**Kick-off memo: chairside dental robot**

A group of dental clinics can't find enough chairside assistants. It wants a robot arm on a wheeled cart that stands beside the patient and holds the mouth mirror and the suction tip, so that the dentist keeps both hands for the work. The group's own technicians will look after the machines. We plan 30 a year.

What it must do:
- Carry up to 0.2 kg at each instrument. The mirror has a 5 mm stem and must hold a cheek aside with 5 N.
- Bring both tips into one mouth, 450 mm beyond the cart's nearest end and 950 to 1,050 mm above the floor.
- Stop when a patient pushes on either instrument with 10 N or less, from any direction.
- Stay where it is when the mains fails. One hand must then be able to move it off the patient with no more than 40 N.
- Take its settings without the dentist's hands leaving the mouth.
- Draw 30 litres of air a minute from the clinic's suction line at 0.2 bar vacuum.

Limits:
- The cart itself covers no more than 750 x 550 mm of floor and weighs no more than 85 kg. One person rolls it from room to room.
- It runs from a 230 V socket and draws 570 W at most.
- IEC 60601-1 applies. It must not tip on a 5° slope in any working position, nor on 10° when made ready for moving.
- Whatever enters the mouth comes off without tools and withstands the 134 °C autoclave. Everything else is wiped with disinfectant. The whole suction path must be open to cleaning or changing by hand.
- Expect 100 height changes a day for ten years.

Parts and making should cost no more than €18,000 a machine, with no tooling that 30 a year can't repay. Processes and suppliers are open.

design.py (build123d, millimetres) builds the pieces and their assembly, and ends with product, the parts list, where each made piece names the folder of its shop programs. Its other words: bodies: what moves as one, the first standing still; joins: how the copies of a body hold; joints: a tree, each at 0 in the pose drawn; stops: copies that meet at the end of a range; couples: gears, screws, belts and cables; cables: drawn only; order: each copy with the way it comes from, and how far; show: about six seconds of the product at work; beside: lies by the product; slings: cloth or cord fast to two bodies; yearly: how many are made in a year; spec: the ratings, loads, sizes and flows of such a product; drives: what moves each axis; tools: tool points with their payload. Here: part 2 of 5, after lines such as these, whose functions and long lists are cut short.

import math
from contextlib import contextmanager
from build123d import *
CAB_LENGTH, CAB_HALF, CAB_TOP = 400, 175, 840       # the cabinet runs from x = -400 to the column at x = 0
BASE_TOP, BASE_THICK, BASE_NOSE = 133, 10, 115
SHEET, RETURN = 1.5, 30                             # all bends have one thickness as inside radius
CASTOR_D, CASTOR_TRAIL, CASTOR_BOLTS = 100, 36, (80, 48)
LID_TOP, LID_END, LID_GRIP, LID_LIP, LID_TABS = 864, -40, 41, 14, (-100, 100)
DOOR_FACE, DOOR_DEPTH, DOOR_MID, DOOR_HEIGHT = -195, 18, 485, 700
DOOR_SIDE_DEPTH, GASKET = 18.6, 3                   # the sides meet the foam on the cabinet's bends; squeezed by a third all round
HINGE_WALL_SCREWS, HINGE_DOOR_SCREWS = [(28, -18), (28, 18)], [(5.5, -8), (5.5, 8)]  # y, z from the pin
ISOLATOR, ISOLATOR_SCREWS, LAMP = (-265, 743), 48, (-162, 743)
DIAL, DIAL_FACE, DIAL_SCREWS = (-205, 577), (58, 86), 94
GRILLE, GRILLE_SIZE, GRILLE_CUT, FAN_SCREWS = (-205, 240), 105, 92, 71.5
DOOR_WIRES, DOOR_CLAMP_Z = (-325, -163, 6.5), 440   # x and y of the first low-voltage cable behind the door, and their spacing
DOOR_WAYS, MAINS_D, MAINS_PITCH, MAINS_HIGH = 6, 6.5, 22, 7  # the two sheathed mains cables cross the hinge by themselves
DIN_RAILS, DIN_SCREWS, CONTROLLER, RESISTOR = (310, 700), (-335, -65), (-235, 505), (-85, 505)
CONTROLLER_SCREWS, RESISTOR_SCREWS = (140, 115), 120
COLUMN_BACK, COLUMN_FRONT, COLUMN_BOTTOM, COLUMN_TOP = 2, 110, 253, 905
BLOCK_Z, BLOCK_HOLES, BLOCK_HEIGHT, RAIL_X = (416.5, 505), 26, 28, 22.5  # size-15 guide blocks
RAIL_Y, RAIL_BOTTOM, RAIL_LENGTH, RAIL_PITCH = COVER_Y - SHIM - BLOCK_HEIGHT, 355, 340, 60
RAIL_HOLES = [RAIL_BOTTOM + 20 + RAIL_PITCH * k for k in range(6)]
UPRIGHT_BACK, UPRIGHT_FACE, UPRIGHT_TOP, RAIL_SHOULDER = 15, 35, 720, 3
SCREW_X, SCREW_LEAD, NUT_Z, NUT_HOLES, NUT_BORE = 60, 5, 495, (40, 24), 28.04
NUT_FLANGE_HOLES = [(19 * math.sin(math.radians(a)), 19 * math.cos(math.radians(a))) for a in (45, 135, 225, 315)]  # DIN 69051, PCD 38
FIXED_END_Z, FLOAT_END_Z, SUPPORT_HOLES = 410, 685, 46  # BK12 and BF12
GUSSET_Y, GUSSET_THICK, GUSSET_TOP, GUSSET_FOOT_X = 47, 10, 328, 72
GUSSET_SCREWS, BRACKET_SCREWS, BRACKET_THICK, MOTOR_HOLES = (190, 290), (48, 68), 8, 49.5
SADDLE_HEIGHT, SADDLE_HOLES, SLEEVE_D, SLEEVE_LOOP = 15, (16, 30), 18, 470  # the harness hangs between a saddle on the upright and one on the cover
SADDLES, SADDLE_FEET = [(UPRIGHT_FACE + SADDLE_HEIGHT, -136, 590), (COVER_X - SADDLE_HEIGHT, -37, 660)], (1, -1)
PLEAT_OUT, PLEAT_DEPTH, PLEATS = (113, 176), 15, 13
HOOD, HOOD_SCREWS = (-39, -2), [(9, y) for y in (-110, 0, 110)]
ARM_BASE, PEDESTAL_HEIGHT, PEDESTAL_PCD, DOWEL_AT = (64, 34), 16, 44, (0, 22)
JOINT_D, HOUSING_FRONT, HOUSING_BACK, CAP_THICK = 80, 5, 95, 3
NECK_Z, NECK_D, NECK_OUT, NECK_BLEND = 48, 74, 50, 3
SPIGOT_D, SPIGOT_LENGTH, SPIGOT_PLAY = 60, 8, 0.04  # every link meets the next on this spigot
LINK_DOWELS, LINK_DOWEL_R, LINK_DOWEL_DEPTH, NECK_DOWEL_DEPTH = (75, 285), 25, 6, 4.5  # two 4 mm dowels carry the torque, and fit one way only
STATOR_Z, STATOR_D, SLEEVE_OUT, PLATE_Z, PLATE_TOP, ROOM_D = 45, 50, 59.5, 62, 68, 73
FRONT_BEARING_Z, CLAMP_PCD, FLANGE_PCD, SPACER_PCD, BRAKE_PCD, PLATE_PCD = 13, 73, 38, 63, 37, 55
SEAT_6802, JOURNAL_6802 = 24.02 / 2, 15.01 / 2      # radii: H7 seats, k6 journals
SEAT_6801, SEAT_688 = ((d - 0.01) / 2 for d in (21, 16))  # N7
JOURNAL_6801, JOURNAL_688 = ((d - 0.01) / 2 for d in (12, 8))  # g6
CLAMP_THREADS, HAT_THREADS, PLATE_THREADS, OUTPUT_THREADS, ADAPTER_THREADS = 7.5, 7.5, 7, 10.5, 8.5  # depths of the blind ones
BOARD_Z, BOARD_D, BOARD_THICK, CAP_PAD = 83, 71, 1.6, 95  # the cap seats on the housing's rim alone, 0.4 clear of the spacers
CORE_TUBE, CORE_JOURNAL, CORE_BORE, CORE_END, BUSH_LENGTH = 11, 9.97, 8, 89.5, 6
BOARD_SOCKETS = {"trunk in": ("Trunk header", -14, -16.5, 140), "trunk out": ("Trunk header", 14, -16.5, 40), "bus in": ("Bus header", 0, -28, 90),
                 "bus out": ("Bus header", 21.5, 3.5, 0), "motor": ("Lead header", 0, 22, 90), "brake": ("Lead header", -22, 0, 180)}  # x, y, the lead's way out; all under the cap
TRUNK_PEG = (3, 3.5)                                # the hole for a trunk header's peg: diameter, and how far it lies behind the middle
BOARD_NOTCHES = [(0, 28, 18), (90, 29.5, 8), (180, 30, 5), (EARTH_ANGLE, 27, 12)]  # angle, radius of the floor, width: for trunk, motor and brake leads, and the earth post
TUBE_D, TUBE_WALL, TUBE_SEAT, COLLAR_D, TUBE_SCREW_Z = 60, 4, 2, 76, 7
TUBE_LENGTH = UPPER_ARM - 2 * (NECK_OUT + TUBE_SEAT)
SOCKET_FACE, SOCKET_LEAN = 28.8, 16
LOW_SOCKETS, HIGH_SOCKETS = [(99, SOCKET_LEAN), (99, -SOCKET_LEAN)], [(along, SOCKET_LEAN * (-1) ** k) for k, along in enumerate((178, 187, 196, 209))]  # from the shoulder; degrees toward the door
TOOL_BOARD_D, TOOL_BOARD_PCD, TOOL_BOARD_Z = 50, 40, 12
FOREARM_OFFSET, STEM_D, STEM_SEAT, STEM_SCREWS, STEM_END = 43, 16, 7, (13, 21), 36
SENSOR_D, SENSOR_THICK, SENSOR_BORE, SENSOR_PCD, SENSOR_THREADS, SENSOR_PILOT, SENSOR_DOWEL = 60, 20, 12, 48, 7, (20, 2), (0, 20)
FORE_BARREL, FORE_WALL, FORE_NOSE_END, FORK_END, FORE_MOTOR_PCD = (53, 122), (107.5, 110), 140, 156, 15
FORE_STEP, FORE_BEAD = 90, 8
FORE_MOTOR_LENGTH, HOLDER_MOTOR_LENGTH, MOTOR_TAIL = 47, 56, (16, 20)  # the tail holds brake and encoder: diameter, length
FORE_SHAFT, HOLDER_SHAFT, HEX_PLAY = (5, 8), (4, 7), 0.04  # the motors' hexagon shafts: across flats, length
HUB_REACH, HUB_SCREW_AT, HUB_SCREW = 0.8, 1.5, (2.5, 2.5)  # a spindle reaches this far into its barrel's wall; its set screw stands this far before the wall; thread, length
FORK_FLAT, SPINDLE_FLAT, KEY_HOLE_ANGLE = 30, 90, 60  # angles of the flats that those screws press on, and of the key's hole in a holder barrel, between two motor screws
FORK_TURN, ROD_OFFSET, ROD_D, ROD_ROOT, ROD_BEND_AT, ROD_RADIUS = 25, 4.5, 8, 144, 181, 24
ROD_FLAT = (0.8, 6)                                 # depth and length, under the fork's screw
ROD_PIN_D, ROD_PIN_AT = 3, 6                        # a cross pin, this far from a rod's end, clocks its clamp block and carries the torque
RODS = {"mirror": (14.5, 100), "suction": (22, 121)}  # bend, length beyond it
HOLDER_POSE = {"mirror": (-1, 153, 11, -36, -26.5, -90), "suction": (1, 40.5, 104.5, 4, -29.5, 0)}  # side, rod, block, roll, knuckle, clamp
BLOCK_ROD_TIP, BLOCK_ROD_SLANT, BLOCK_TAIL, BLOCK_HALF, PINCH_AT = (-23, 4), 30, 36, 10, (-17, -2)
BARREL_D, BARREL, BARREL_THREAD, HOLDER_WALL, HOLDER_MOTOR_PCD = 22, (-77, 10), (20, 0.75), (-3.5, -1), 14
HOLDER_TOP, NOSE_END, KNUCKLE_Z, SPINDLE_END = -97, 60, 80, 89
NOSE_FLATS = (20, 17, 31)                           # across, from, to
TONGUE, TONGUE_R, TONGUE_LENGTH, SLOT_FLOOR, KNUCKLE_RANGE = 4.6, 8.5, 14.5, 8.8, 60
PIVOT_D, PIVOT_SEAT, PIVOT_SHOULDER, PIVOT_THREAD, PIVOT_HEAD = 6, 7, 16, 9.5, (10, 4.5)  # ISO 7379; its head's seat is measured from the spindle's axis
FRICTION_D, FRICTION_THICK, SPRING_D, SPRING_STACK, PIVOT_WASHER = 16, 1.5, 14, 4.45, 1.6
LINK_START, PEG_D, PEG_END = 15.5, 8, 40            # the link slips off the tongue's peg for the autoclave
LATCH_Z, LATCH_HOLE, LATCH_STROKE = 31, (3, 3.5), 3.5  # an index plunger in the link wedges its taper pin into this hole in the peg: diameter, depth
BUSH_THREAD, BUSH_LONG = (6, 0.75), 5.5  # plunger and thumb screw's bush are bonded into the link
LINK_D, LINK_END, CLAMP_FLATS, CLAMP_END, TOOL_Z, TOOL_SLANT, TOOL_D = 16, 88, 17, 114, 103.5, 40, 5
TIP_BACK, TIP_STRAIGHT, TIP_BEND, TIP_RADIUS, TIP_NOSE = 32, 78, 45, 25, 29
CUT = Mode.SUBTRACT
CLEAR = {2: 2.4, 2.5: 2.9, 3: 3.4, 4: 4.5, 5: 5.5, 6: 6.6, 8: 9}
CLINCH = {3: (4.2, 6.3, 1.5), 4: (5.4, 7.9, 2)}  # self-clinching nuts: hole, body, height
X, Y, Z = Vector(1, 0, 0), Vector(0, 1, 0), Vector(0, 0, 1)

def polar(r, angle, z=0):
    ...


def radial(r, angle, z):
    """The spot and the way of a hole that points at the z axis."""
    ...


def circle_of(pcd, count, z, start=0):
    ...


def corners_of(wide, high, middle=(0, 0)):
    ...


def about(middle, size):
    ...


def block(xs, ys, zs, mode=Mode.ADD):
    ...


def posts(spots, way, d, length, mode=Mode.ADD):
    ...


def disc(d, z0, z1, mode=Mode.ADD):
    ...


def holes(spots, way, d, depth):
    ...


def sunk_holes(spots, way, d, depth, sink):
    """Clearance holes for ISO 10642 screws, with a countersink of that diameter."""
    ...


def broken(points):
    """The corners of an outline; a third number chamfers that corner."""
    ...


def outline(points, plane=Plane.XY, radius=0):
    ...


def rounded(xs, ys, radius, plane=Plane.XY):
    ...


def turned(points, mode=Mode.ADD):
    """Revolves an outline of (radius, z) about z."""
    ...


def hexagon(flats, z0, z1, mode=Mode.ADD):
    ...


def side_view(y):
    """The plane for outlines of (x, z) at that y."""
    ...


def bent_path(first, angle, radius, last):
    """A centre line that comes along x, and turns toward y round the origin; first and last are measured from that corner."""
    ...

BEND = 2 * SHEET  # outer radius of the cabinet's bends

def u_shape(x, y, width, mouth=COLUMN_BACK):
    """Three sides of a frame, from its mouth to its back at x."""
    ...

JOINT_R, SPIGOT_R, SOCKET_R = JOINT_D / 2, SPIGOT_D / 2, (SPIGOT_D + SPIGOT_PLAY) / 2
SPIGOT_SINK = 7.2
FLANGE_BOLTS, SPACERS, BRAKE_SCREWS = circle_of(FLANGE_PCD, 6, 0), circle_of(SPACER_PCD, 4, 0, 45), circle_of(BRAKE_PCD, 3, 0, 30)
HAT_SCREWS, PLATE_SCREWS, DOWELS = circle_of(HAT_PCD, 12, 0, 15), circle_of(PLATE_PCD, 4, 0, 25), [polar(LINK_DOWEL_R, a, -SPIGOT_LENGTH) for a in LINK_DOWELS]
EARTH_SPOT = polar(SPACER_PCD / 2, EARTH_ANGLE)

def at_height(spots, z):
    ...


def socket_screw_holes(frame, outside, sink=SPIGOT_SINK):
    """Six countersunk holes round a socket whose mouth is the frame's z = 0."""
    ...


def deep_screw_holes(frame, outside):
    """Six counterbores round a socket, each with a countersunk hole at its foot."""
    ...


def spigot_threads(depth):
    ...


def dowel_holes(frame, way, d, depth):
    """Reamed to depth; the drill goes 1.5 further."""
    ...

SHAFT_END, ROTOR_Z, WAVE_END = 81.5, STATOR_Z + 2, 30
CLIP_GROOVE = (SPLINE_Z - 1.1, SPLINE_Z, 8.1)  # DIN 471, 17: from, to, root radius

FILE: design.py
SHAFT_PROFILE = [(5.9, FRONT_BEARING_Z), (JOURNAL_6802, FRONT_BEARING_Z, 0.4), (JOURNAL_6802, FRONT_BEARING_Z + 5), (8.48, FRONT_BEARING_Z + 5, 0.2),
                 (8.48, CLIP_GROOVE[0]), (CLIP_GROOVE[2], CLIP_GROOVE[0]), (CLIP_GROOVE[2], CLIP_GROOVE[1]), (8.48, CLIP_GROOVE[1]), (8.48, WAVE_END),
                 (9, WAVE_END, 0.3), (9, ROTOR_Z - 2), (11, ROTOR_Z - 2), (11, ROTOR_Z), (9.98, ROTOR_Z), (9.98, ROTOR_Z + 12, 0.4), (8.5, ROTOR_Z + 12),
                 (8.5, PLATE_Z), (JOURNAL_6802, PLATE_Z), (JOURNAL_6802, PLATE_TOP - 0.5), (7.48, PLATE_TOP), (7.48, SHAFT_END, 0.3), (6, SHAFT_END, 0.3),
                 (6, SHAFT_END - BUSH_LENGTH), (5.9, SHAFT_END - BUSH_LENGTH)]
SHAFT_FLATS = [(7.8, FRONT_BEARING_Z + 5, WAVE_END), (7, PLATE_TOP + 0.5, SHAFT_END)]  # drive the wave generator and the brake disc


def make_motor_shaft():
    with BuildPart() as part:
        turned(SHAFT_PROFILE)
        for x, z0, z1 in SHAFT_FLATS:
            block((x, 12), (-8, 8), (z0, z1), CUT)
    return part.part


CORE_STEP = SHAFT_END - BUSH_LENGTH - 1.5
CORE_PROFILE = [(CORE_BORE / 2, -3), (CORE_TUBE / 2, -3, 0.4), (CORE_TUBE / 2, CORE_STEP, 0.3), (CORE_JOURNAL / 2, CORE_STEP), (CORE_JOURNAL / 2, CORE_END, 0.3),
                (CORE_BORE / 2, CORE_END, 0.3)]


def make_central_tube():
    """Carries the cables through a joint, and brings the output's angle to the encoder; that end runs in a bush in the motor shaft."""
    with BuildPart() as part:
        turned(CORE_PROFILE)
    return part.part


PLATE_PROFILE = [(SEAT_6802, PLATE_Z, 0.3), (ROOM_D / 2 - 0.02, PLATE_Z, 0.5), (ROOM_D / 2 - 0.02, PLATE_TOP, 0.3), (11, PLATE_TOP), (11, PLATE_Z + 5),
                 (SEAT_6802, PLATE_Z + 5)]
PLATE_NOTCH, LEAD_HOLE = ((26, 40), (-9, 9)), (0, 26)


def make_motor_plate():
    with BuildPart() as part:
        turned(PLATE_PROFILE)
        extrude(rounded((PLATE_NOTCH[0][0], 50), PLATE_NOTCH[1], 4.5, Plane.XY.offset(PLATE_Z)), PLATE_TOP - PLATE_Z, mode=CUT)
        holes(at_height(SPACERS + [EARTH_SPOT], PLATE_Z), Z, 3, 6)
        holes(at_height(PLATE_SCREWS, PLATE_Z), Z, CLEAR[2.5], 6)
        holes(at_height(BRAKE_SCREWS, PLATE_Z), Z, 2.5, 6)
        holes([(*LEAD_HOLE, PLATE_Z)], Z, 9, 6)
    return part.part


def make_drive_board():
    with BuildPart() as part:
        disc(BOARD_D, 0, BOARD_THICK)
        disc(CORE_TUBE + 2, 0, BOARD_THICK, CUT)
        for angle, floor, wide in BOARD_NOTCHES:
            extrude(rounded((floor, 50), about(0, wide), 1, Plane.XY.rotated((0, 0, angle))), BOARD_THICK, mode=CUT)
        holes(SPACERS, Z, 3.2, BOARD_THICK)
        holes([Vector(x, y) - Vector(polar(TRUNK_PEG[1], way)) for header, x, y, way in BOARD_SOCKETS.values() if header == "Trunk header"], Z, TRUNK_PEG[0], BOARD_THICK)
    return part.part


PEDESTAL_PROFILE = [(8, -PEDESTAL_HEIGHT - 4), (15, -PEDESTAL_HEIGHT - 4, 0.6), (15, -PEDESTAL_HEIGHT), (JOINT_R, -PEDESTAL_HEIGHT, 0.4), (JOINT_R, 0, 0.3),
                    (SOCKET_R, 0, 0.4), (SOCKET_R, -SPIGOT_LENGTH), (8, -SPIGOT_LENGTH)]


def make_pedestal():
    with BuildPart() as part:
        turned(PEDESTAL_PROFILE)
        holes(circle_of(PEDESTAL_PCD, 4, -PEDESTAL_HEIGHT, 45), Z, 6, PEDESTAL_HEIGHT - SPIGOT_LENGTH)
        holes([(*DOWEL_AT, -PEDESTAL_HEIGHT), *at_height(DOWELS, -PEDESTAL_HEIGHT)], Z, 4.03, PEDESTAL_HEIGHT - SPIGOT_LENGTH)
        deep_screw_holes(Location(), JOINT_D)
    return part.part


ADAPTER_PROFILE = [(10, -SPIGOT_LENGTH, 1), (SPIGOT_R, -SPIGOT_LENGTH, 0.6), (SPIGOT_R, 0), (COLLAR_D / 2, 0, 0.4), (COLLAR_D / 2, 12), (TUBE_D / 2 + 1.5, 22),
                   ((TUBE_D + SPIGOT_PLAY) / 2, 22, 0.4), ((TUBE_D + SPIGOT_PLAY) / 2, TUBE_SEAT), (10, TUBE_SEAT, 0.5)]
TUBE_SCREWS, TOOL_SPACERS = range(45, 360, 90), circle_of(TOOL_BOARD_PCD, 3, 0)


def make_tube_adapter():
    with BuildPart() as part:
        turned(ADAPTER_PROFILE)
        spigot_threads(ADAPTER_THREADS)
        dowel_holes(Location(), Z, 4, LINK_DOWEL_DEPTH)
        for a in TUBE_SCREWS:
            sunk_holes([polar(COLLAR_D / 2, a, TUBE_SCREW_Z)], -Vector(polar(1, a)), 3, 9, SPIGOT_SINK)
        holes(at_height(TOOL_SPACERS, TUBE_SEAT), -Z, 3, TUBE_SEAT + SPIGOT_LENGTH)
    return part.part


def tube_socket(along, angle):
    """The seat of a connector, in the arm tube's coordinates: its top is +y."""
    way = Vector(polar(1, 90 + angle))
    return way * SOCKET_FACE + Z * (along - NECK_OUT - TUBE_SEAT), way


TUBE_PROFILE = [(TUBE_D / 2 - TUBE_WALL, 0), (TUBE_D / 2, 0, 0.6), (TUBE_D / 2, TUBE_LENGTH, 0.6), (TUBE_D / 2 - TUBE_WALL, TUBE_LENGTH)]


def make_arm_tube():
    """Its outside is turned, to fit the adapters."""
    with BuildPart() as part:
        turned(TUBE_PROFILE)
        for a in TUBE_SCREWS:
            holes([polar(TUBE_D / 2, a, z) for z in (TUBE_SCREW_Z - TUBE_SEAT, TUBE_LENGTH - TUBE_SCREW_Z + TUBE_SEAT)], -Vector(polar(1, a)), 3, TUBE_WALL + 1)
        for socket in LOW_SOCKETS + HIGH_SOCKETS:
            spot, way = tube_socket(*socket)
            holes([spot], way, 16, 3)
            holes([spot], -way, 10, TUBE_WALL + 1)
    return part.part


def make_tool_board():
    with BuildPart() as part:
        disc(TOOL_BOARD_D, 0, BOARD_THICK)
        disc(11, 0, BOARD_THICK, CUT)
        holes(TOOL_SPACERS, Z, 3.2, BOARD_THICK)
    return part.part


ELBOW_D, ELBOW_DISC, ELBOW_BOSS, BOSS_DISC = 72, -13, (54, 24), 5
SENSOR_FACE, ELBOW_END, PILOT_R = ELBOW_DISC - SENSOR_THICK, -FOREARM_OFFSET - 14, (SENSOR_PILOT[0] - SPIGOT_PLAY) / 2
SENSOR_SCREWS = circle_of(SENSOR_PCD, 4, 0, 45)
ELBOW_PROFILE = [(SENSOR_BORE / 2, ELBOW_DISC - SENSOR_PILOT[1], 0.5), (PILOT_R, ELBOW_DISC - SENSOR_PILOT[1], 0.4), (PILOT_R, ELBOW_DISC), (ELBOW_D / 2, ELBOW_DISC, 0.5),
                 (ELBOW_D / 2, 0, 0.3), (SOCKET_R, 0, 0.4), (SOCKET_R, -SPIGOT_LENGTH), (SENSOR_BORE / 2, -SPIGOT_LENGTH, 0.5)]


def make_elbow_flange():
    # Behind the elbow; it carries the force sensor
    with BuildPart() as part:
        turned(ELBOW_PROFILE)
        holes(DOWELS, -Z, 4.03, -ELBOW_DISC - SPIGOT_LENGTH)
        holes([(*SENSOR_DOWEL, -SPIGOT_LENGTH)], -Z, 4, -ELBOW_DISC - SPIGOT_LENGTH)
        sunk_holes(at_height(SENSOR_SCREWS, -SPIGOT_LENGTH), -Z, 4, -ELBOW_DISC - SPIGOT_LENGTH, 9)
        socket_screw_holes(Location(), ELBOW_D)
    return part.part


BOSS_FLOOR = -FOREARM_OFFSET - 6
BOSS_PROFILE = [(0, ELBOW_END), (SENSOR_D / 2, ELBOW_END), (SENSOR_D / 2, SENSOR_FACE, 0.3), (PILOT_R, SENSOR_FACE), (PILOT_R, SENSOR_FACE + SENSOR_PILOT[1], 0.4),
                (SENSOR_BORE / 2, SENSOR_FACE + SENSOR_PILOT[1]), (SENSOR_BORE / 2, BOSS_FLOOR), (0, BOSS_FLOOR)]


def make_forearm_boss():
    # On the force sensor's free face; it holds the forearm's stem, and touches nothing else
    with BuildPart() as part:
        turned(BOSS_PROFILE)
        disc(JOINT_D, ELBOW_END, SENSOR_FACE - BOSS_DISC, CUT)
        extrude(rounded(about(0, ELBOW_BOSS[0]), about(0, ELBOW_BOSS[1]), 4, Plane.XY.offset(ELBOW_END)), SENSOR_FACE - BOSS_DISC - ELBOW_END)
        disc(SENSOR_BORE, BOSS_FLOOR, SENSOR_FACE, CUT)
        holes([(STEM_SEAT, 0, -FOREARM_OFFSET)], X, STEM_D + 0.03, SENSOR_D / 2 - STEM_SEAT)
        holes([(0, 0, -FOREARM_OFFSET)], X, 9, STEM_SEAT)
        holes([(x, 0, ELBOW_END) for x in STEM_SCREWS], Z, 5, 7)
        holes(at_height(SENSOR_SCREWS, SENSOR_FACE), -Z, CLEAR[4], BOSS_DISC)
        holes([(*SENSOR_DOWEL, SENSOR_FACE)], -Z, 4, BOSS_DISC)
    return part.part


# ---------------------------------------------------------------- forearm and holders
def female_end(d, mouth, way, pitch=1):
    """A barrel's end, from its mouth inward: pilot, fine thread, run-out."""
    return [(d / 2 + 0.02, mouth, 0.3), (d / 2 + 0.02, mouth + 2 * way), (d / 2, mouth + 2 * way), (d / 2, mouth + FEMALE * way),
            ((d - pitch) / 2, mouth + FEMALE * way)]


MALE, FEMALE, RUN_OUT = 6.5, 7.6, 10  # length of the spigots that go into those ends; depths of thread and bore
ROOT_FLOOR = FORE_WALL[0] - FORE_MOTOR_LENGTH - MOTOR_TAIL[1] - 1  # the root stays 1 clear of the motor, here and at its spigot's end, so it seats on its shoulder
ROOT_PROFILE = [(4, STEM_SEAT), (STEM_D / 2, STEM_SEAT, 0.6), (STEM_D / 2, STEM_END), (11.5, STEM_END, 0.8), (11.5, FORE_BARREL[0] - 3), (13, FORE_BARREL[0] - 1.5),
                (13, FORE_BARREL[0]), (12, FORE_BARREL[0]), (12, FORE_BARREL[0] + MALE, 0.7), (9, FORE_BARREL[0] + MALE), (9, ROOT_FLOOR), (4, ROOT_FLOOR)]
STEM_FLAT = (7, 9.5, 24.5)


def make_forearm_root():
    with BuildPart() as part:
        turned(ROOT_PROFILE)
        block((-6, 6), (STEM_FLAT[0], 9), STEM_FLAT[1:], CUT)
    return part.part


FORE_BARREL_PROFILE = [(14.5, FORE_BARREL[0], 0.5), (14.5, FORE_BARREL[0] + FORE_BEAD), (13.5, FORE_BARREL[0] + FORE_BEAD + 1), (13.5, FORE_STEP), (13.1, FORE_STEP + 1),
                       (13.1, FORE_BARREL[1], 0.3), *female_end(24, FORE_BARREL[1], -1), (11.5, FORE_WALL[1]),
                       (5.02, FORE_WALL[1]), (5.02, FORE_WALL[0]), (11.1, FORE_WALL[0]), (11.1, FORE_BARREL[0] + RUN_OUT), (11.5, FORE_BARREL[0] + RUN_OUT),
                       *female_end(24, FORE_BARREL[0], 1)[::-1]]
FORE_KEY_HOLE = radial(13.1, FORK_TURN + FORK_FLAT, FORE_WALL[1] + HUB_SCREW_AT)  # plugged; it leads the key to the spindle's set screw


def make_forearm_barrel():
    with BuildPart() as part:
        turned(FORE_BARREL_PROFILE)
        holes(circle_of(FORE_MOTOR_PCD, 3, FORE_WALL[0]), Z, CLEAR[2], FORE_WALL[1] - FORE_WALL[0])
        holes(*FORE_KEY_HOLE, HUB_SCREW[0], 3)
    return part.part


FORE_BEARINGS = (FORE_BARREL[1] - MALE, FORE_NOSE_END - 5)
FORE_NOSE_PROFILE = [(SEAT_6801, FORE_BEARINGS[0], 0.2), (12, FORE_BEARINGS[0], 0.6), (12, FORE_BARREL[1]), (13.25, FORE_BARREL[1], 0.3),
                     (13.25, FORE_NOSE_END, 1), (SEAT_6801, FORE_NOSE_END, 0.3), (SEAT_6801, FORE_BEARINGS[1]), (9.5, FORE_BEARINGS[1]), (9.5, FORE_BEARINGS[0] + 5),
                     (SEAT_6801, FORE_BEARINGS[0] + 5)]


def make_forearm_nose():
    with BuildPart() as part:
        turned(FORE_NOSE_PROFILE)
    return part.part


FORK_START, FORK_HEX = FORE_WALL[1] - HUB_REACH, (FORE_SHAFT[0] + HEX_PLAY, 7)  # for the motor's hexagon shaft: across flats, depth
FORK_HUB_R, FORK_HUB_END = 4.7, FORE_WALL[1] + 2.8  # it turns inside the heads of the motor's screws
FORK_HUB_HOLE = radial(FORK_HUB_R, FORK_FLAT, FORE_WALL[1] + HUB_SCREW_AT)
FORK_GROOVE = (FORE_BEARINGS[0] - 1.15, FORE_BEARINGS[0], 4.5)  # DIN 6799, 9: from, to, root radius
FORK_PROFILE = [(0, FORK_START), (FORK_HUB_R, FORK_START, 0.3), (FORK_HUB_R, FORK_HUB_END),
                (JOURNAL_6801, FORK_HUB_END, 0.3), (JOURNAL_6801, FORK_GROOVE[0]), (FORK_GROOVE[2], FORK_GROOVE[0]), (FORK_GROOVE[2], FORK_GROOVE[1]),
                (JOURNAL_6801, FORK_GROOVE[1]), (JOURNAL_6801, FORE_NOSE_END), (7.2, FORE_NOSE_END), (7.2, FORE_NOSE_END + 0.5), (12.5, FORE_NOSE_END + 0.5, 0.8),
                (12.5, FORK_END - 5), (10.7, FORK_END), (0, FORK_END)]
FORK_SCREW_Z = ROD_ROOT + 4.5


def hex_socket(flats, depth, z):
    """A broached socket for a gear motor's shaft, with room for the chips. It slips on greased, and a set screw on one flat then takes up its play."""
    hexagon(flats, z, z + depth, CUT)
    turned([(0, z), (flats / 2 - 0.02, z), (flats / 2 - 0.02, z + depth + 2), (0, z + depth + 2 + 0.3 * flats)], CUT)


def make_fork_spindle():
    with BuildPart() as part:
        turned(FORK_PROFILE)
        hex_socket(*FORK_HEX, FORK_START)
        holes(*FORK_HUB_HOLE, HUB_SCREW[0], FORK_HUB_R)
        holes([(0, y, ROD_ROOT) for y in (-ROD_OFFSET, ROD_OFFSET)], Z, ROD_D + 0.05, FORK_END - ROD_ROOT)
        for side in (-1, 1):
            holes([(0, side * 12.5, FORK_SCREW_Z)], -Y * side, 4, 6)
    return part.part


def flat_turn(tool):
    """The turn about a rod that brings its flat to the top."""
    side, rod_turn = HOLDER_POSE[tool][:2]
    return rod_turn + 90 * side


def rod_pin(tool):
    """The cross pin's place in a rod; it lies along y."""
    angle, length = RODS[tool]
    return Rot(0, 0, angle) * Pos(length - ROD_PIN_AT, 0, 0) * Rot(HOLDER_POSE[tool][2], 0, 0)


def bent_rod(tool):
    angle, length = RODS[tool]
    path = bent_path(ROD_BEND_AT - ROD_ROOT, angle, ROD_RADIUS, length)
    with BuildPart() as part:
        with BuildSketch(Plane.YZ.offset(ROD_ROOT - ROD_BEND_AT)):
            Circle(ROD_D / 2)
        sweep(path=path)
        chamfer(part.faces().filter_by(GeomType.PLANE).edges(), 0.5)
        with Locations(Rot(-flat_turn(tool), 0, 0) * Pos(FORK_SCREW_Z - ROD_BEND_AT, 0, ROD_D / 2)):
            Box(ROD_FLAT[1], ROD_D, 2 * ROD_FLAT[0], mode=CUT)
        with Locations(rod_pin(tool) * Rot(90, 0, 0)):
            Cylinder(ROD_PIN_D / 2, ROD_D + 1, mode=CUT)
    return part.part


def make_mirror_rod():
    return bent_rod("mirror")


def make_suction_rod():
    return bent_rod("suction")


BLOCK_R, BLOCK_WAIST, SLIT = 14, 8, 1
BLOCK_ROD_WAY = -Vector(math.cos(math.radians(BLOCK_ROD_SLANT)), 0, math.sin(math.radians(BLOCK_ROD_SLANT)))
BLOCK_PIN = Vector(BLOCK_ROD_TIP[0], BLOCK_WAIST, BLOCK_ROD_TIP[1]) + BLOCK_ROD_WAY * ROD_PIN_AT


def make_clamp_block():
    """One pinch screw across the slit closes it on the barrel and on the rod. The cross pin is tight in the rod and slides in both cheeks."""
    with BuildPart() as part:
        with BuildSketch(Plane.XY.offset(-BLOCK_HALF)) as plan:
            Circle(BLOCK_R)
            Rectangle(BLOCK_TAIL, 2 * BLOCK_WAIST, align=(Align.MAX, Align.CENTER))
            fillet(plan.vertices().filter_by_position(Axis.X, -BLOCK_R, -1), 4.5)
            fillet(plan.vertices().group_by(Axis.X)[0], 2)
        extrude(amount=2 * BLOCK_HALF)
        disc(BARREL_D + 0.02, -BLOCK_HALF, BLOCK_HALF, CUT)
        holes([(BLOCK_ROD_TIP[0], 0, BLOCK_ROD_TIP[1])], BLOCK_ROD_WAY, ROD_D + 0.03, 25)
        holes([BLOCK_PIN], -Y, ROD_PIN_D + 0.03, 2 * BLOCK_WAIST)
        block((-BLOCK_TAIL, 0), about(0, SLIT), (-BLOCK_HALF, BLOCK_HALF), CUT)
        holes([(PINCH_AT[0], 0, PINCH_AT[1])], Y, CLEAR[4], BLOCK_R)
        holes([(PINCH_AT[0], 0, PINCH_AT[1])], -Y, 4, BLOCK_R)
    return part.part


BARREL_SPIGOT, BARREL_CORE = BARREL_THREAD[0] / 2, (BARREL_THREAD[0] - BARREL_THREAD[1]) / 2
CAP_HOLE, CAP_ROOM, CAP_FLOOR, CAP_STEP, CAP_SCREW = 8.2, 15, HOLDER_TOP + 2.5, HOLDER_TOP + 12, (11, BARREL[0] - 5)  # the side screw's seat: x, z
HOLDER_TAIL = HOLDER_WALL[0] - HOLDER_MOTOR_LENGTH - MOTOR_TAIL[1]
HOLDER_CAP_PROFILE = [(CAP_HOLE / 2, HOLDER_TOP), (9, HOLDER_TOP, 1), (9, BARREL[0] - 10), (11.5, BARREL[0] - 9), (11.5, BARREL[0], 0.3), (BARREL_SPIGOT, BARREL[0]),
                      (BARREL_SPIGOT, BARREL[0] + MALE, 0.5), (8.25, BARREL[0] + MALE), (8.25, CAP_STEP), (CAP_ROOM / 2, CAP_STEP), (CAP_ROOM / 2, CAP_FLOOR), (CAP_HOLE / 2, CAP_FLOOR)]


def make_holder_cap():
    """It is screwed on round the socket, which stands still in the plain hole until its nut is tightened. The side screw stops the hole for the pin spanner."""
    with BuildPart() as part:
        turned(HOLDER_CAP_PROFILE)
        holes([(CAP_SCREW[0], 0, CAP_SCREW[1])], X, 6, 1)
        holes([(CAP_SCREW[0], 0, CAP_SCREW[1])], -X, 3, 4)
    return part.part


BARREL_PROFILE = [(BARREL_D / 2, BARREL[0], 0.3), (BARREL_D / 2, BARREL[1], 0.3), *female_end(BARREL_THREAD[0], BARREL[1], -1, BARREL_THREAD[1]),
                  (BARREL_CORE, HOLDER_WALL[1]), (4.52, HOLDER_WALL[1]), (4.52, HOLDER_WALL[0]), (9.6, HOLDER_WALL[0]), (9.6, BARREL[0] + RUN_OUT),
                  (BARREL_CORE, BARREL[0] + RUN_OUT), *female_end(BARREL_THREAD[0], BARREL[0], 1, BARREL_THREAD[1])[::-1]]
KEY_HOLE = radial(BARREL_D / 2, KEY_HOLE_ANGLE, HOLDER_WALL[1] + HUB_SCREW_AT)  # it leads the key to the spindle's set screw; the clamp block then slides over it


def make_holder_barrel():
    with BuildPart() as part:
        turned(BARREL_PROFILE)
        holes(circle_of(HOLDER_MOTOR_PCD, 3, HOLDER_WALL[0]), Z, CLEAR[2], HOLDER_WALL[1] - HOLDER_WALL[0])
        holes(*KEY_HOLE, HUB_SCREW[0], 3)
    return part.part


HOLDER_BEARINGS, HOLDER_SEAL_Z = (BARREL[1] - MALE, NOSE_END - 9), NOSE_END - 4
NOSE_PROFILE = [(SEAT_688, HOLDER_BEARINGS[0], 0.3), (BARREL_SPIGOT, HOLDER_BEARINGS[0], 0.5), (BARREL_SPIGOT, BARREL[1]), (11.5, BARREL[1], 0.3), (11.5, BARREL[1] + 6),
                (10.75, BARREL[1] + 7), (10.75, NOSE_END, 0.3), (SEAT_688, NOSE_END, 0.3), (SEAT_688, HOLDER_BEARINGS[1]), (7, HOLDER_BEARINGS[1]),
                (7, HOLDER_BEARINGS[0] + 5), (SEAT_688, HOLDER_BEARINGS[0] + 5)]


def make_holder_nose():
    with BuildPart() as part:
        turned(NOSE_PROFILE)
        for side in (-1, 1):  # spanner flats
            block((-8, 8), (side * NOSE_FLATS[0] / 2, side * 12), NOSE_FLATS[1:], CUT)
    return part.part


SPINDLE_START, SPINDLE_HEX = HOLDER_WALL[1] - HUB_REACH, (HOLDER_SHAFT[0] + HEX_PLAY, 5.5)
SPINDLE_HUB_HOLE = radial(JOURNAL_688, SPINDLE_FLAT, HOLDER_WALL[1] + HUB_SCREW_AT)
SPINDLE_GROOVE = (HOLDER_BEARINGS[0] - 0.95, HOLDER_BEARINGS[0], 3.5)  # DIN 6799, 7: from, to, root radius
SPINDLE_PROFILE = [(0, SPINDLE_START), (JOURNAL_688, SPINDLE_START, 0.3), (JOURNAL_688, SPINDLE_GROOVE[0]), (SPINDLE_GROOVE[2], SPINDLE_GROOVE[0]),
                   (SPINDLE_GROOVE[2], SPINDLE_GROOVE[1]), (JOURNAL_688, SPINDLE_GROOVE[1]), (JOURNAL_688, HOLDER_SEAL_Z), (5, HOLDER_SEAL_Z, 0.3), (5, NOSE_END + 0.5),
                   (10.75, NOSE_END + 0.5, 0.3), (10.75, KNUCKLE_Z - 8), (11.5, KNUCKLE_Z - 7), (11.5, SPINDLE_END, 1), (0, SPINDLE_END)]
SLOT = (-TONGUE / 2 - FRICTION_THICK - 0.2, TONGUE / 2 + FRICTION_THICK)

def make_holder_spindle():
    """Its slotted head is the knuckle's fork: one cheek holds the pivot screw, the other guides the disc springs."""
    with BuildPart() as part:
        turned(SPINDLE_PROFILE)
        hex_socket(*SPINDLE_HEX, SPINDLE_START)
        holes(*SPINDLE_HUB_HOLE, HUB_SCREW[0], JOURNAL_688)
        block((-12, 12), SLOT, (KNUCKLE_Z - SLOT_FLOOR, SPINDLE_END), CUT)
        holes([(0, 0, KNUCKLE_Z)], -Y, SPRING_D + 0.25, 12)
        holes([(0, 0, KNUCKLE_Z)], Y, PIVOT_D + 0.03, 12)
        holes([(0, PIVOT_SEAT, KNUCKLE_Z)], Y, PIVOT_HEAD[0] + 0.5, 12)
    return part.part


def make_friction_washer():
    """Its straight edge lies on the slot's floor."""
    with BuildPart() as part:
        disc(FRICTION_D, 0, FRICTION_THICK)
        block(about(0, FRICTION_D), (0, SLOT_FLOOR - 0.05), (0, FRICTION_THICK))
        disc(PIVOT_D + 0.1, 0, FRICTION_THICK, CUT)
    return part.part


FLANK = lambda r: (r, (r * math.sin(math.radians(KNUCKLE_RANGE)) - SLOT_FLOOR) / math.cos(math.radians(KNUCKLE_RANGE)))  # meets the slot's floor at the end of the range
TONGUE_HEEL = [polar(TONGUE_R, a)[:2] for a in (-90, -65, -40)]  # an arc about the pivot
TONGUE_PROFILE = [TONGUE_HEEL[-1], FLANK(8.3), FLANK(9.8), (9.8, 0.5), (4.5, TONGUE_LENGTH - 1.5), (4.5, LINK_START), (PEG_D / 2 - 0.02, LINK_START),
                  (PEG_D / 2 - 0.02, PEG_END, 0.5), (0, PEG_END), TONGUE_HEEL[0]]


def make_knuckle_tongue():
    """The hole in its peg holds and clocks the link."""
    with BuildPart() as part:
        with BuildSketch(Plane.XZ):
            with BuildLine():
                ThreePointArc(*TONGUE_HEEL)
                Polyline(*broken(TONGUE_PROFILE))
            make_face()
        revolve(axis=Axis.Z)
        for side in (-1, 1):
            block((-12, 12), (side * TONGUE / 2, side * 12), (-SLOT_FLOOR, TONGUE_LENGTH), CUT)
        holes([(0, -PEG_D / 2, LATCH_Z)], Y, *LATCH_HOLE)
        holes([(0, -TONGUE, 0)], Y, PIVOT_D + 0.03, 2 * TONGUE)
    return part.part


LINK_PROFILE = [(PEG_D / 2, LINK_START, 0.3), (6, LINK_START), (LINK_D / 2, 22), (LINK_D / 2, LINK_END), (11, LINK_END, 0.5), (11, CLAMP_END, 0.5), (0, CLAMP_END),
                (0, PEG_END + 4.4), (PEG_D / 2, PEG_END + 2)]
LATCH_PORTS = (-Y, X)  # each holder has its plunger in one; the other lets steam into the bore
TOOL = Pos(0, 0, TOOL_Z) * Rot(0, TOOL_SLANT, 0)  # an instrument's place in its clamp


def make_tool_link():
    """Link and clamp head in one. It insulates the instrument from the arm: 45 of solid plastic and 55 along its surface."""
    with BuildPart() as part:
        turned(LINK_PROFILE)
        block(about(0, CLAMP_FLATS), about(0, CLAMP_FLATS), (0, CLAMP_END), Mode.INTERSECT)
        with Locations(TOOL):
            Cylinder(TOOL_D / 2 + 0.025, 36, mode=CUT)
        holes([(0, 0, TOOL_Z)], Y, 4, CLAMP_FLATS)
        holes([(0, 0, TOOL_Z)], -Y, BUSH_THREAD[0] - BUSH_THREAD[1], CLAMP_FLATS)
        holes([(0, -CLAMP_FLATS / 2, TOOL_Z)], Y, BUSH_THREAD[0], BUSH_LONG + 1.2)
        for way in LATCH_PORTS:
            holes([(0, 0, LATCH_Z)], way, BUSH_THREAD[0], LINK_D)
    return part.part


TIP_CORNER = TIP_RADIUS * math.tan(math.radians(TIP_BEND / 2))
TIP_PLANE = Plane(origin=(0, 0, TIP_STRAIGHT + TIP_CORNER), x_dir=Z, z_dir=-Y)
TIP_MOUTH = tuple(TIP_PLANE.from_local_coords(polar(TIP_CORNER + TIP_NOSE - 1, TIP_BEND)))


def make_suction_tip():
    path = TIP_PLANE * bent_path(TIP_BACK + TIP_STRAIGHT + TIP_CORNER, TIP_BEND, TIP_RADIUS, TIP_NOSE + TIP_CORNER)
    with BuildPart() as part:
        with BuildSketch(Plane.XY.offset(-TIP_BACK)):
            Circle(TOOL_D / 2)
            Circle(TOOL_D / 2 - 0.5, mode=CUT)
        sweep(path=path)
    return part.part


# ---------------------------------------------------------------- standard parts
HEADS = {"Cap": {2: (3.8, 2), 2.5: (4.5, 2.5), 3: (5.5, 3), 4: (7, 4), 5: (8.5, 5), 6: (10, 6), 8: (13, 8)},
         "Button": {3: (5.7, 1.65), 4: (7.6, 2.2), 5: (9.5, 2.75), 6: (10.5, 3.3)}, "Pan": {2: (4, 1.6)}, "Sunk": {3: (6.72, 1.86), 4: (8.96, 2.48)},
         "Hexagon": {8: (13, 5.3)}}
STANDARD = {"Cap": "ISO4762", "Button": "ISO7380", "Pan": "ISO7045", "Sunk": "ISO10642", "Hexagon": "ISO4017", "Set": "ISO4026"}


def make_screw(kind, d, length):
    head, high = HEADS.get(kind, {}).get(d, (d, 0))
    shank = [(0, -length), (d / 2, -length, 0.12 * d)]
    with BuildPart() as part:
        if kind == "Sunk":
            turned(shank + [(d / 2, -high), (head / 2, 0), (0, 0)])
        elif kind == "Cap":
            turned(shank + [(d / 2, 0), (head / 2, 0), (head / 2, high, 0.1 * d), (0, high)])
        elif kind in ("Button", "Pan"):
            turned(shank + [(d / 2, 0), (head / 2, 0), (head / 2, 0.15 * high), (0.42 * head, 0.6 * high), (0.25 * head, high), (0, high)])
        else:
            turned(shank + [(d / 2, 0), (0, 0)])
        top = 0 if kind == "Sunk" else high
        if kind == "Hexagon":
            hexagon(head, 0, high)
        else:
            hexagon({"Cap": 0.8, "Set": 0.5}.get(kind, 0.62) * d, top - 0.55 * (high or 0.7 * d), top, CUT)
    return part.part


def make_ring(bore, outside, z0, z1):
    with BuildPart() as part:
        disc(outside, z0, z1)
        if bore:
            disc(bore, z0, z1, CUT)
    return part.part


def make_nut(d, flats, high):
    with BuildPart() as part:
        hexagon(flats, 0, high)
        disc(d, 0, high, CUT)
    return part.part


def make_clinch_nut(d):
    hole, body, high = CLINCH[d]
    with BuildPart() as part:
        turned([(d / 2, -0.9), (hole / 2, -0.9), (hole / 2, 0), (body / 2, 0), (body / 2, high), (d / 2, high)])
    return part.part


def make_spacer(high):
    """M3 hexagon spacer, male at the bottom."""
    with BuildPart() as part:
        hexagon(5, 0, high)
        disc(3, -6, 0)
        disc(3, high - 7, high, CUT)
    return part.part


def make_e_clip(groove, outside, thick):
    with BuildPart() as part:
        disc(outside, 0, thick)
        disc(groove, 0, thick, CUT)
        block((0, outside), about(0, 0.85 * groove), (0, thick), CUT)
    return part.part


def make_circlip():
    """DIN 471, 17."""
    with BuildPart() as part:
        posts([(0.4, 0, 0)], Z, 20, 1)
        posts([(-10, y, 0) for y in (-2.4, 2.4)], Z, 3.6, 1)
        holes([(-10, y, 0) for y in (-2.4, 2.4)], Z, 1.7, 1)
        disc(2 * CLIP_GROOVE[2], 0, 1, CUT)
        block((-13, 0), (-0.8, 0.8), (0, 1), CUT)
    return part.part


def make_o_ring(bore, cord):
    with BuildPart() as part:
        Torus((bore + cord) / 2, cord / 2)
    return part.part


def make_gland():
    with BuildPart() as part:
        hexagon(19, 0, 3.5)
        turned([(0, -8), (8, -8), (8, 0), (7.6, 0), (7.6, 5.5), (10.6, 5.5), (10.6, 19), (7.6, 25), (0, 25)])
        disc(9.5, -8, 25, CUT)
    return part.part


def make_grommet():
    with BuildPart() as part:
        turned([(10, -SHEET - 3), (15, -SHEET - 3), (15, -SHEET), (12.5, -SHEET), (12.5, 0), (15, 0), (15, 1.5), (10, 1.5)])
    return part.part


def make_lead_bush():
    with BuildPart() as part:
        turned([(3.5, PLATE_Z), (4.52, PLATE_Z, 0.4), (4.52, PLATE_TOP), (3.5, PLATE_TOP, 0.4)])
    return part.part


def make_cable_clamp():
    x, y, pitch = DOOR_WIRES
    ends = (x - 6, x + (DOOR_WAYS - 1) * pitch + 6)
    with BuildPart() as part:
        block(ends, (DOOR_FACE + SHEET, DOOR_FACE + SHEET + 2), (-12, 12))
        block(ends, (DOOR_FACE + SHEET, y + 6), (-3, 3))
        holes([(x + pitch * k, y, -3) for k in range(DOOR_WAYS)], Z, 5.4, 6)
    return part.part


def make_mains_clamp():
    """Its nut draws both loops tight on the cables' sheaths."""
    loops = [(x, -6, MAINS_HIGH) for x in about(0, MAINS_PITCH)]
    with BuildPart() as part:
        block(about(0, MAINS_PITCH + 8), (-6, 6), (0, 3))
        posts(loops, Y, MAINS_D + 4, 12)
        holes(loops, Y, MAINS_D, 12)
        disc(CLEAR[4], 0, 3, CUT)
    return part.part


# ---------------------------------------------------------------- bought units of the cart; a panel's face is z = 0
CASTOR_TOP, AXLE = BASE_TOP - BASE_THICK, (CASTOR_TRAIL, 0, CASTOR_D / 2)


def make_castor_plate():
    with BuildPart() as part:
        extrude(rounded(about(0, 98), about(0, 66), 7, Plane.XY.offset(CASTOR_TOP)), -3)
        disc(48, CASTOR_TOP - 6, CASTOR_TOP - 3)
        disc(12, CASTOR_TOP - 36, CASTOR_TOP - 6)
        holes([(x, y, CASTOR_TOP) for x, y in corners_of(*CASTOR_BOLTS)], -Z, CLEAR[8], 3)
    return part.part


def make_castor_fork():
    with BuildPart() as part:
        turned([(0, 40), (14, 40), (23, 62), (23, CASTOR_TOP - 6), (0, CASTOR_TOP - 6)])
        posts([(AXLE[0], -40, AXLE[2])], Y, CASTOR_D + 3, 80, CUT)
        posts([(AXLE[0], -13, AXLE[2])], Y, CASTOR_D - 6, 26)
        extrude(outline([(-14, 45), (AXLE[0], 45), (AXLE[0] + 10, 95), (15, CASTOR_TOP - 12), (-14, CASTOR_TOP - 12)], side_view(-13)), 26, dir=Y)
        holes([(AXLE[0], -40, AXLE[2])], Y, 10.1, 80)
        disc(12.1, CASTOR_TOP - 37, CASTOR_TOP, CUT)
    return part.part


def make_castor_brake():
    with BuildPart() as part:
        extrude(outline([(48, 90), (78, 70), (106, 70), (108, 76), (90, 90), (52, 101)], side_view(-12), 2), 24, dir=Y)
        holes([(AXLE[0], -40, AXLE[2])], Y, CASTOR_D - 6, 80)
        extrude(outline([(AXLE[0], 45), (AXLE[0] + 10, 95), (15, CASTOR_TOP - 12)], side_view(-13)), 26, dir=Y, mode=CUT)
    return part.part


def make_castor_wheels():
    r = CASTOR_D / 2
    half = [(5, 13.5), (r, 13.5, 3), (r, 37, 4), (r - 9, 37), (r - 9, 35), (0, 35)]
    with BuildPart() as part:
        turned([(p[0], -p[1], *p[2:]) for p in half[::-1]] + half)
    return part.part


def make_castor_cap():
    with BuildPart() as part:
        turned([(0, 35), (CASTOR_D / 2 - 9, 35), (CASTOR_D / 2 - 9, 37), (30, 38.5), (0, 39)])
    return part.part


def make_hinge_wall_leaf():
    with BuildPart() as part:
        block((-4, 4), (13, 38), (-30, 30))
        for side in (-1, 1):
            block((-4, 2), (0, 13), (side * 15.1, side * 30))
            posts([(0, 0, side * 15.1)], Z * side, 7.6, 14.9)
        disc(4, -16, 16)
        holes([(-4, y, z) for y, z in HINGE_WALL_SCREWS], X, CLEAR[4], 8)
    return part.part


def make_hinge_door_leaf():
    with BuildPart() as part:
        disc(7.6, -15, 15)
        block((-2, 4), (-2, 10), (-15, 15))
        disc(4.06, -15, 15, CUT)
        holes([(-2, y, z) for y, z in HINGE_DOOR_SCREWS], X, 4, 6)
    return part.part


def make_door_gasket():
    face, deep = side_view(BEND - CAB_HALF), BEND + GASKET
    with BuildPart() as part:
        extrude(rounded((-CAB_LENGTH, 0), about(DOOR_MID + 1, DOOR_HEIGHT + 4), 0, face), deep, dir=-Y)
        extrude(rounded((-CAB_LENGTH + 12, -12), about(DOOR_MID, DOOR_HEIGHT - 22), 2, face), deep, dir=-Y, mode=CUT)
        extrude(rounded((-CAB_LENGTH - GASKET, GASKET), (-CAB_HALF - GASKET, 0), deep), CAB_TOP, dir=Z, mode=Mode.INTERSECT)
        extrude(rounded((-CAB_LENGTH, 0), (-CAB_HALF, 0), BEND), CAB_TOP, dir=Z, mode=CUT)
        block((-CAB_LENGTH, 0), (1 - CAB_HALF, 0), (0, CAB_TOP), CUT)
    return part.part


LOCK_GRIP = LID_TOP - CAB_TOP + SHEET


def make_lock_housing():
    with BuildPart() as part:
        turned([(7, -18), (11, -18), (11, 0), (14, 0), (14, 2), (12, 5), (8.5, 5), (8.5, -5), (7, -5)])
    return part.part


def make_lock_insert(knob):
    with BuildPart() as part:
        turned([(0, -LOCK_GRIP), (8, -LOCK_GRIP), (8, -18.1), (6.95, -18.1), (6.95, -4.9), (8.4, -4.9), (8.4, -1), (4, -1), (4, 4), (0, 4)])
        if knob:
            with Locations((0, 0, 10)):
                Sphere(9.5)
        else:
            block((-1.5, 1.5), (-7, 7), (-1, 4))
        block((-4, 4), (-4, 4), (-LOCK_GRIP - 3, -LOCK_GRIP))
        disc(5, -LOCK_GRIP - 3, -LOCK_GRIP + 8, CUT)
    return part.part


def make_lock_cam(reach, crank):
    z = -LOCK_GRIP
    top = [(-11, z), (18, z), (26, z + crank), (reach, z + crank)]
    with BuildPart() as part:
        extrude(outline(top + [(x, h - 3) for x, h in top[::-1]], side_view(-9)), 18, dir=Y)
        block(about(0, 8.1), about(0, 8.1), (z - 3, z), CUT)
        for side in (-1, 1):  # ramps that draw the door in
            extrude(outline([(side * 3, z + crank), (side * 9, z + crank - 2), (side * 9, z + crank)], Plane.YZ.offset(27)), reach, dir=X, mode=CUT)
    return part.part


def make_isolator_plate():
    with BuildPart() as part:
        extrude(rounded((-35, 35), (-35, 35), 4), 9)
        disc(10.1, 0, 9, CUT)
        holes([(x, y, 0) for x, y in corners_of(ISOLATOR_SCREWS, ISOLATOR_SCREWS)], Z, 4, 8.2)
    return part.part


def make_isolator_knob():
    with BuildPart() as part:
        turned([(0, -14), (5, -14), (5, 9.1), (32, 9.1), (32, 23, 2), (0, 23)])
        extrude(rounded((-7, 7), (-30, 30), 5, Plane.XY.offset(23)), 14)
        holes([(*polar(24, a)[:2], 23) for a in (30, 150, 210)], -Z, 7, 8)
    return part.part


def make_isolator_body():
    with BuildPart() as part:
        block((-30, 30), (-30, 30), (-3, 0))
        block((-19, 19), (-30, 30), (-60, -3))
        disc(10.1, -14, 0, CUT)
        holes([(x, y, 0) for x, y in corners_of(ISOLATOR_SCREWS, ISOLATOR_SCREWS)], -Z, CLEAR[4], 3)
    return part.part


def make_lamp():
    with BuildPart() as part:
        turned([(0, -45), (10, -45), (10, -18), (11, -18), (11, 0), (14.5, 0), (14.5, 6, 1), (12, 6), (12, 12), (8, 15), (0, 16)])
    return part.part


def make_dial_unit():
    with BuildPart() as part:
        block(about(0, DIAL_FACE[0]), about(0, DIAL_FACE[1]), (-80, 2))
        block((-12, 12), about(0, DIAL_SCREWS + 10), (-SHEET - 5, -SHEET))
        holes([(0, y, -SHEET) for y in about(0, DIAL_SCREWS)], -Z, 3, 5)
        block((-4, 4), (-27, -22), (2, 4.5))
        disc(6.1, -8, 2, CUT)
        with Locations((0, 0, 2)), PolarLocations(16, 11, -45, 297):  # the speed scale
            Box(4, 0.8, 0.6, mode=CUT)
    return part.part


def make_dial_knob():
    with BuildPart() as part:
        turned([(0, -8), (3, -8), (3, 2.1), (12, 2.1), (12, 4), (9.5, 5), (8.5, 15, 1), (0, 15)])
        block((-0.5, 0.5), (2, 9), (14.5, 15), CUT)
    return part.part


def make_grille():
    half, neck = GRILLE_SIZE / 2, GRILLE_CUT / 2 - 0.2
    with BuildPart() as part:
        extrude(rounded((-half, half), (-half, half), 3), 8)
        block((-neck, neck), (-neck, neck), (-12, 0))
        block((-neck + 2, neck - 2), (-neck + 2, neck - 2), (-8, 2), CUT)
        disc(76, -12, -8, CUT)
        for k in range(9):  # louvres, sloping down and out
            y = -43 + 10.2 * k
            extrude(outline([(y, 8), (y + 6, 8), (y + 10, 1), (y + 6, 1)], Plane.YZ.offset(3.5 - half)), GRILLE_SIZE - 7, dir=X, mode=CUT)
        for side in (-1, 1):  # barbs
            extrude(outline([(side * neck, -SHEET), (side * (neck + 0.8), -SHEET), (side * neck, -7)], side_view(-8)), 16, dir=Y)
        for d, long, mode in ((9, 12, Mode.ADD), (4, 11, CUT)):  # the fan's bosses
            posts([(x, y, -12) for x, y in corners_of(FAN_SCREWS, FAN_SCREWS)], Z, d, long, mode)
    return part.part


def make_fan():
    with BuildPart() as part:
        extrude(rounded((-40, 40), (-40, 40), 4), -25)
        turned([(17, 0), (38, 0), (38, -25), (17, -25)], CUT)
        with Locations((0, 0, -12)), PolarLocations(27, 7):
            Box(24, 18, 1.5, rotation=(40, 0, 0))
        holes([(x, y, 0) for x, y in corners_of(FAN_SCREWS, FAN_SCREWS)], -Z, CLEAR[4], 25)
    return part.part


def make_mains_inlet():
    with BuildPart() as part:
        extrude(rounded((-25, 25), (-12, 12), 5), 3)
        block((-14, 14), (-10.5, 10.5), (-45, 0))
        extrude(outline([(-12, -8), (12, -8), (12, 8, 4), (-12, 8, 4)], Plane.XY.offset(3)), -16, dir=Z, mode=CUT)
        holes([(x, 0, 0) for x in (-20, 20)], Z, CLEAR[3], 3)
    return part.part


def make_din_rail():
    """IEC 60715, 35 x 7.5; its lips are z = 0."""
    half = [(17.5, 0), (12.5, 0), (12.5, -6.5)], [(13.5, -7.5), (13.5, -1), (17.5, -1)]
    length = DIN_SCREWS[1] - DIN_SCREWS[0]
    with BuildPart() as part:
        extrude(outline(half[0] + [(-y, z) for y, z in half[0][::-1] + half[1][::-1]] + half[1], Plane.YZ), length / 2 + 12, both=True)
        holes([(x, 0, -7.5) for x in about(0, length)], Z, CLEAR[4], 1)
    return part.part


def make_din_unit(wide, high, deep, ways):
    """A device for that rail, with terminal shoulders above and below."""
    with BuildPart() as part:
        block(about(0, wide), about(0, high), (-4, deep - 18))
        block(about(0, wide), about(0, high - 30), (0, deep))
        block(about(0, wide), about(0, 35.2), (-1.1, 0), CUT)
        block(about(0, wide), about(0, 31), (-4, 0), CUT)
        holes([((k + 0.5) * wide / ways - wide / 2, side * (high / 2 - 7), deep - 18) for k in range(ways) for side in (-1, 1)], -Z, 4, 5)
    return part.part


def make_controller():
    with BuildPart() as part:
        block(about(0, 181), about(0, 129), (0, 46.6))
        with Locations((0, 0, 46.6)), GridLocations(0, 7, 1, 16):
            Box(181, 4, 14, mode=CUT)
        holes([(x, y, 0) for x, y in corners_of(*CONTROLLER_SCREWS)], Z, 3, 5)
    return part.part


def make_brake_resistor():
    with BuildPart() as part:
        block((-20, 20), about(0, RESISTOR_SCREWS + 14), (0, 2))
        block((-20, 20), about(0, RESISTOR_SCREWS - 16), (0, 20))
        holes([(0, y, 0) for y in about(0, RESISTOR_SCREWS)], Z, CLEAR[4], 2)
    return part.part


def rail_section(play):
    half = [(7.5 + play, -play), (7.5 + play, 7.5 + play), (6 + play, 9), (7.5 + play, 10.5 - play), (7.5 + play, 15 + play)]
    return half + [(-x, y) for x, y in half[::-1]]


def make_guide_rail():
    with BuildPart() as part:
        extrude(outline(rail_section(0)), RAIL_LENGTH, dir=Z)
        holes([(0, 15, z - RAIL_BOTTOM) for z in RAIL_HOLES], -Y, CLEAR[4], 15)
        holes([(0, 15, z - RAIL_BOTTOM) for z in RAIL_HOLES], -Y, 7.5, 5.3)
    return part.part


def make_guide_block():
    with BuildPart() as part:
        block((-17, 17), (4.3, BLOCK_HEIGHT), about(0, 39.4))
        block((-16.5, 16.5), (4.3, BLOCK_HEIGHT - 0.6), about(0, 61.4))
        extrude(outline(rail_section(0.04)), 31, both=True, mode=CUT)
        holes([(x, BLOCK_HEIGHT, z) for x, z in corners_of(BLOCK_HOLES, BLOCK_HOLES)], -Y, 4, 5)
    return part.part


COUPLING_Z = (GUSSET_TOP + 13, GUSSET_TOP + 43)


def make_ball_screw():
    top = FIXED_END_Z + 25
    with BuildPart() as part:
        turned([(0, COUPLING_Z[1] - 14), (5, COUPLING_Z[1] - 14, 0.5), (5, COUPLING_Z[1]), (6, COUPLING_Z[1], 0.5), (6, top), (8, top), (8, FLOAT_END_Z),
                (5, FLOAT_END_Z), (5, FLOAT_END_Z + 18, 0.5), (0, FLOAT_END_Z + 18)])
    return part.part


def make_ball_nut():
    with BuildPart() as part:
        turned([(8.04, -30), (24, -30), (24, -20), (14, -20), (14, 30, 0.5), (8.04, 30)])
        block((-20, 20), (-30, 30), (-30, 30), Mode.INTERSECT)
        holes([(x, y, -30) for x, y in NUT_FLANGE_HOLES], Z, CLEAR[5], 10)
    return part.part


def make_screw_support(long, rows):
    """BK12 or BF12: 60 wide, the axis 25 above the foot."""
    foot = UPRIGHT_FACE - SCREW_X
    with BuildPart() as part:
        block((foot, 7.5), (-30, 30), (0, long))
        block((foot, 18), (-17, 17), (0, long))
        disc(20.06, 0, long, CUT)
        disc(24.06, 4, long - 4, CUT)
        for d, depth in ((CLEAR[6], 33), (11, 6.5)):
            holes([(7.5, y, z) for y in about(0, SUPPORT_HOLES) for z in rows], -X, d, depth)
    return part.part


def make_support_sleeve(bore, long, locknut):
    with BuildPart() as part:
        turned([(bore / 2, -locknut), (10, -locknut), (10, 4.03), (12, 4.03), (12, long - 4.03), (10, long - 4.03), (10, long), (bore / 2, long)])
    return part.part


def make_lift_motor():
    with BuildPart() as part:
        extrude(rounded((-30, 30), (-30, 30), 3), -42)
        extrude(rounded((-30, 30), (-30, 30), 9), -102)
        disc(56, -142, 0)
        disc(24, 0, 3)
        disc(10.06, -8, 3, CUT)
        holes([(x, y, 0) for x, y in corners_of(MOTOR_HOLES, MOTOR_HOLES)], -Z, 4, 10)
    return part.part


def make_lift_motor_shaft():
    with BuildPart() as part:
        turned([(0, -8), (5, -8), (5, 27, 0.5), (0, 27)])
        block((4.5, 6), (-5, 5), (12, 27), CUT)
    return part.part


def make_coupling():
    with BuildPart() as part:
        turned([(5, 0), (12.5, 0, 0.5), (12.5, 11), (11.5, 11), (11.5, 19), (12.5, 19), (12.5, 30, 0.5), (5, 30)])
        block((4.5, 6), (-4, 4), (0, 14))
    return part.part


def make_limit_switch():
    with BuildPart() as part:
        block((0, 7), (-8, 16), (-6, 6))
        holes([(0, dy, 0) for dy in (0, 9)], X, CLEAR[3], 7)
    return part.part


def make_saddle():
    # A half saddle: both screws stand on one side of the sleeve
    with BuildPart() as part:
        block((-5, SADDLE_HOLES[1] + 5), (-8, 8), (0, 12))
        posts([(0, -8, SADDLE_HEIGHT)], Y, SLEEVE_D + 6, 16)
        holes([(0, -8, SADDLE_HEIGHT)], Y, SLEEVE_D, 16)
        holes([(x, 0, 0) for x in SADDLE_HOLES], Z, 4, 12)
    return part.part


def sleeve_way():
    """Its two ends, and between them the two ends and the bottom of its half circle."""
    fixed, moving = (Vector(x, y, SLEEVE_LOOP) for x, y, _ in SADDLES)
    return Vector(SADDLES[0]) + Z * 10, fixed, (fixed + moving) / 2 - Z * (moving - fixed).length / 2, moving, Vector(SADDLES[1]) + Z * 10


def make_cable_sleeve():
    way = sleeve_way()
    with BuildPart() as part:
        with BuildLine() as path:
            Line(*way[:2])
            ThreePointArc(*way[1:4])
            Line(*way[3:])
        with BuildSketch(Plane(origin=way[0])):
            Circle(SLEEVE_D / 2)
            Circle(SLEEVE_D / 2 - 0.6, mode=CUT)
        sweep(path=path.line)
    return part.part


def pleats(z0, z1, count, depth):
    """(z, how far the cloth stands in) at each fold."""
    return [(z0 + (z1 - z0) * k / (2 * count), depth * (k % 2)) for k in range(2 * count + 1)]


def make_lower_bellows():
    z0, z1, (x, y) = BASE_TOP + 2, COLUMN_BOTTOM, PLEAT_OUT
    with BuildPart() as part:
        loft([outline(u_shape(x - k, y - k, 3), Plane.XY.offset(z)).face() for z, k in pleats(z0 + 1, z1 - 1, PLEATS, PLEAT_DEPTH - 3)], ruled=True)
        for z in (z0, z1 - 1):
            extrude(outline(u_shape(x, y, PLEAT_DEPTH), Plane.XY.offset(z)), 1, dir=Z)
    return part.part


def make_upper_bellows():
    """It closes the back of the raised cover: 248 of cloth for 213 at the top of the stroke."""
    fold = lambda z, k, width: outline(u_shape(HOOD[0] + k, CAB_HALF - k, width, HOOD[1]), Plane.XY.offset(z))
    with BuildPart() as part:
        loft([fold(z, k, 3).face() for z, k in pleats(CAB_TOP + 1, COLUMN_TOP - 1, 8, PLEAT_DEPTH)], ruled=True)
        for z in (CAB_TOP, COLUMN_TOP - 1):
            extrude(fold(z, 0, PLEAT_DEPTH), 1, dir=Z)
    return part.part
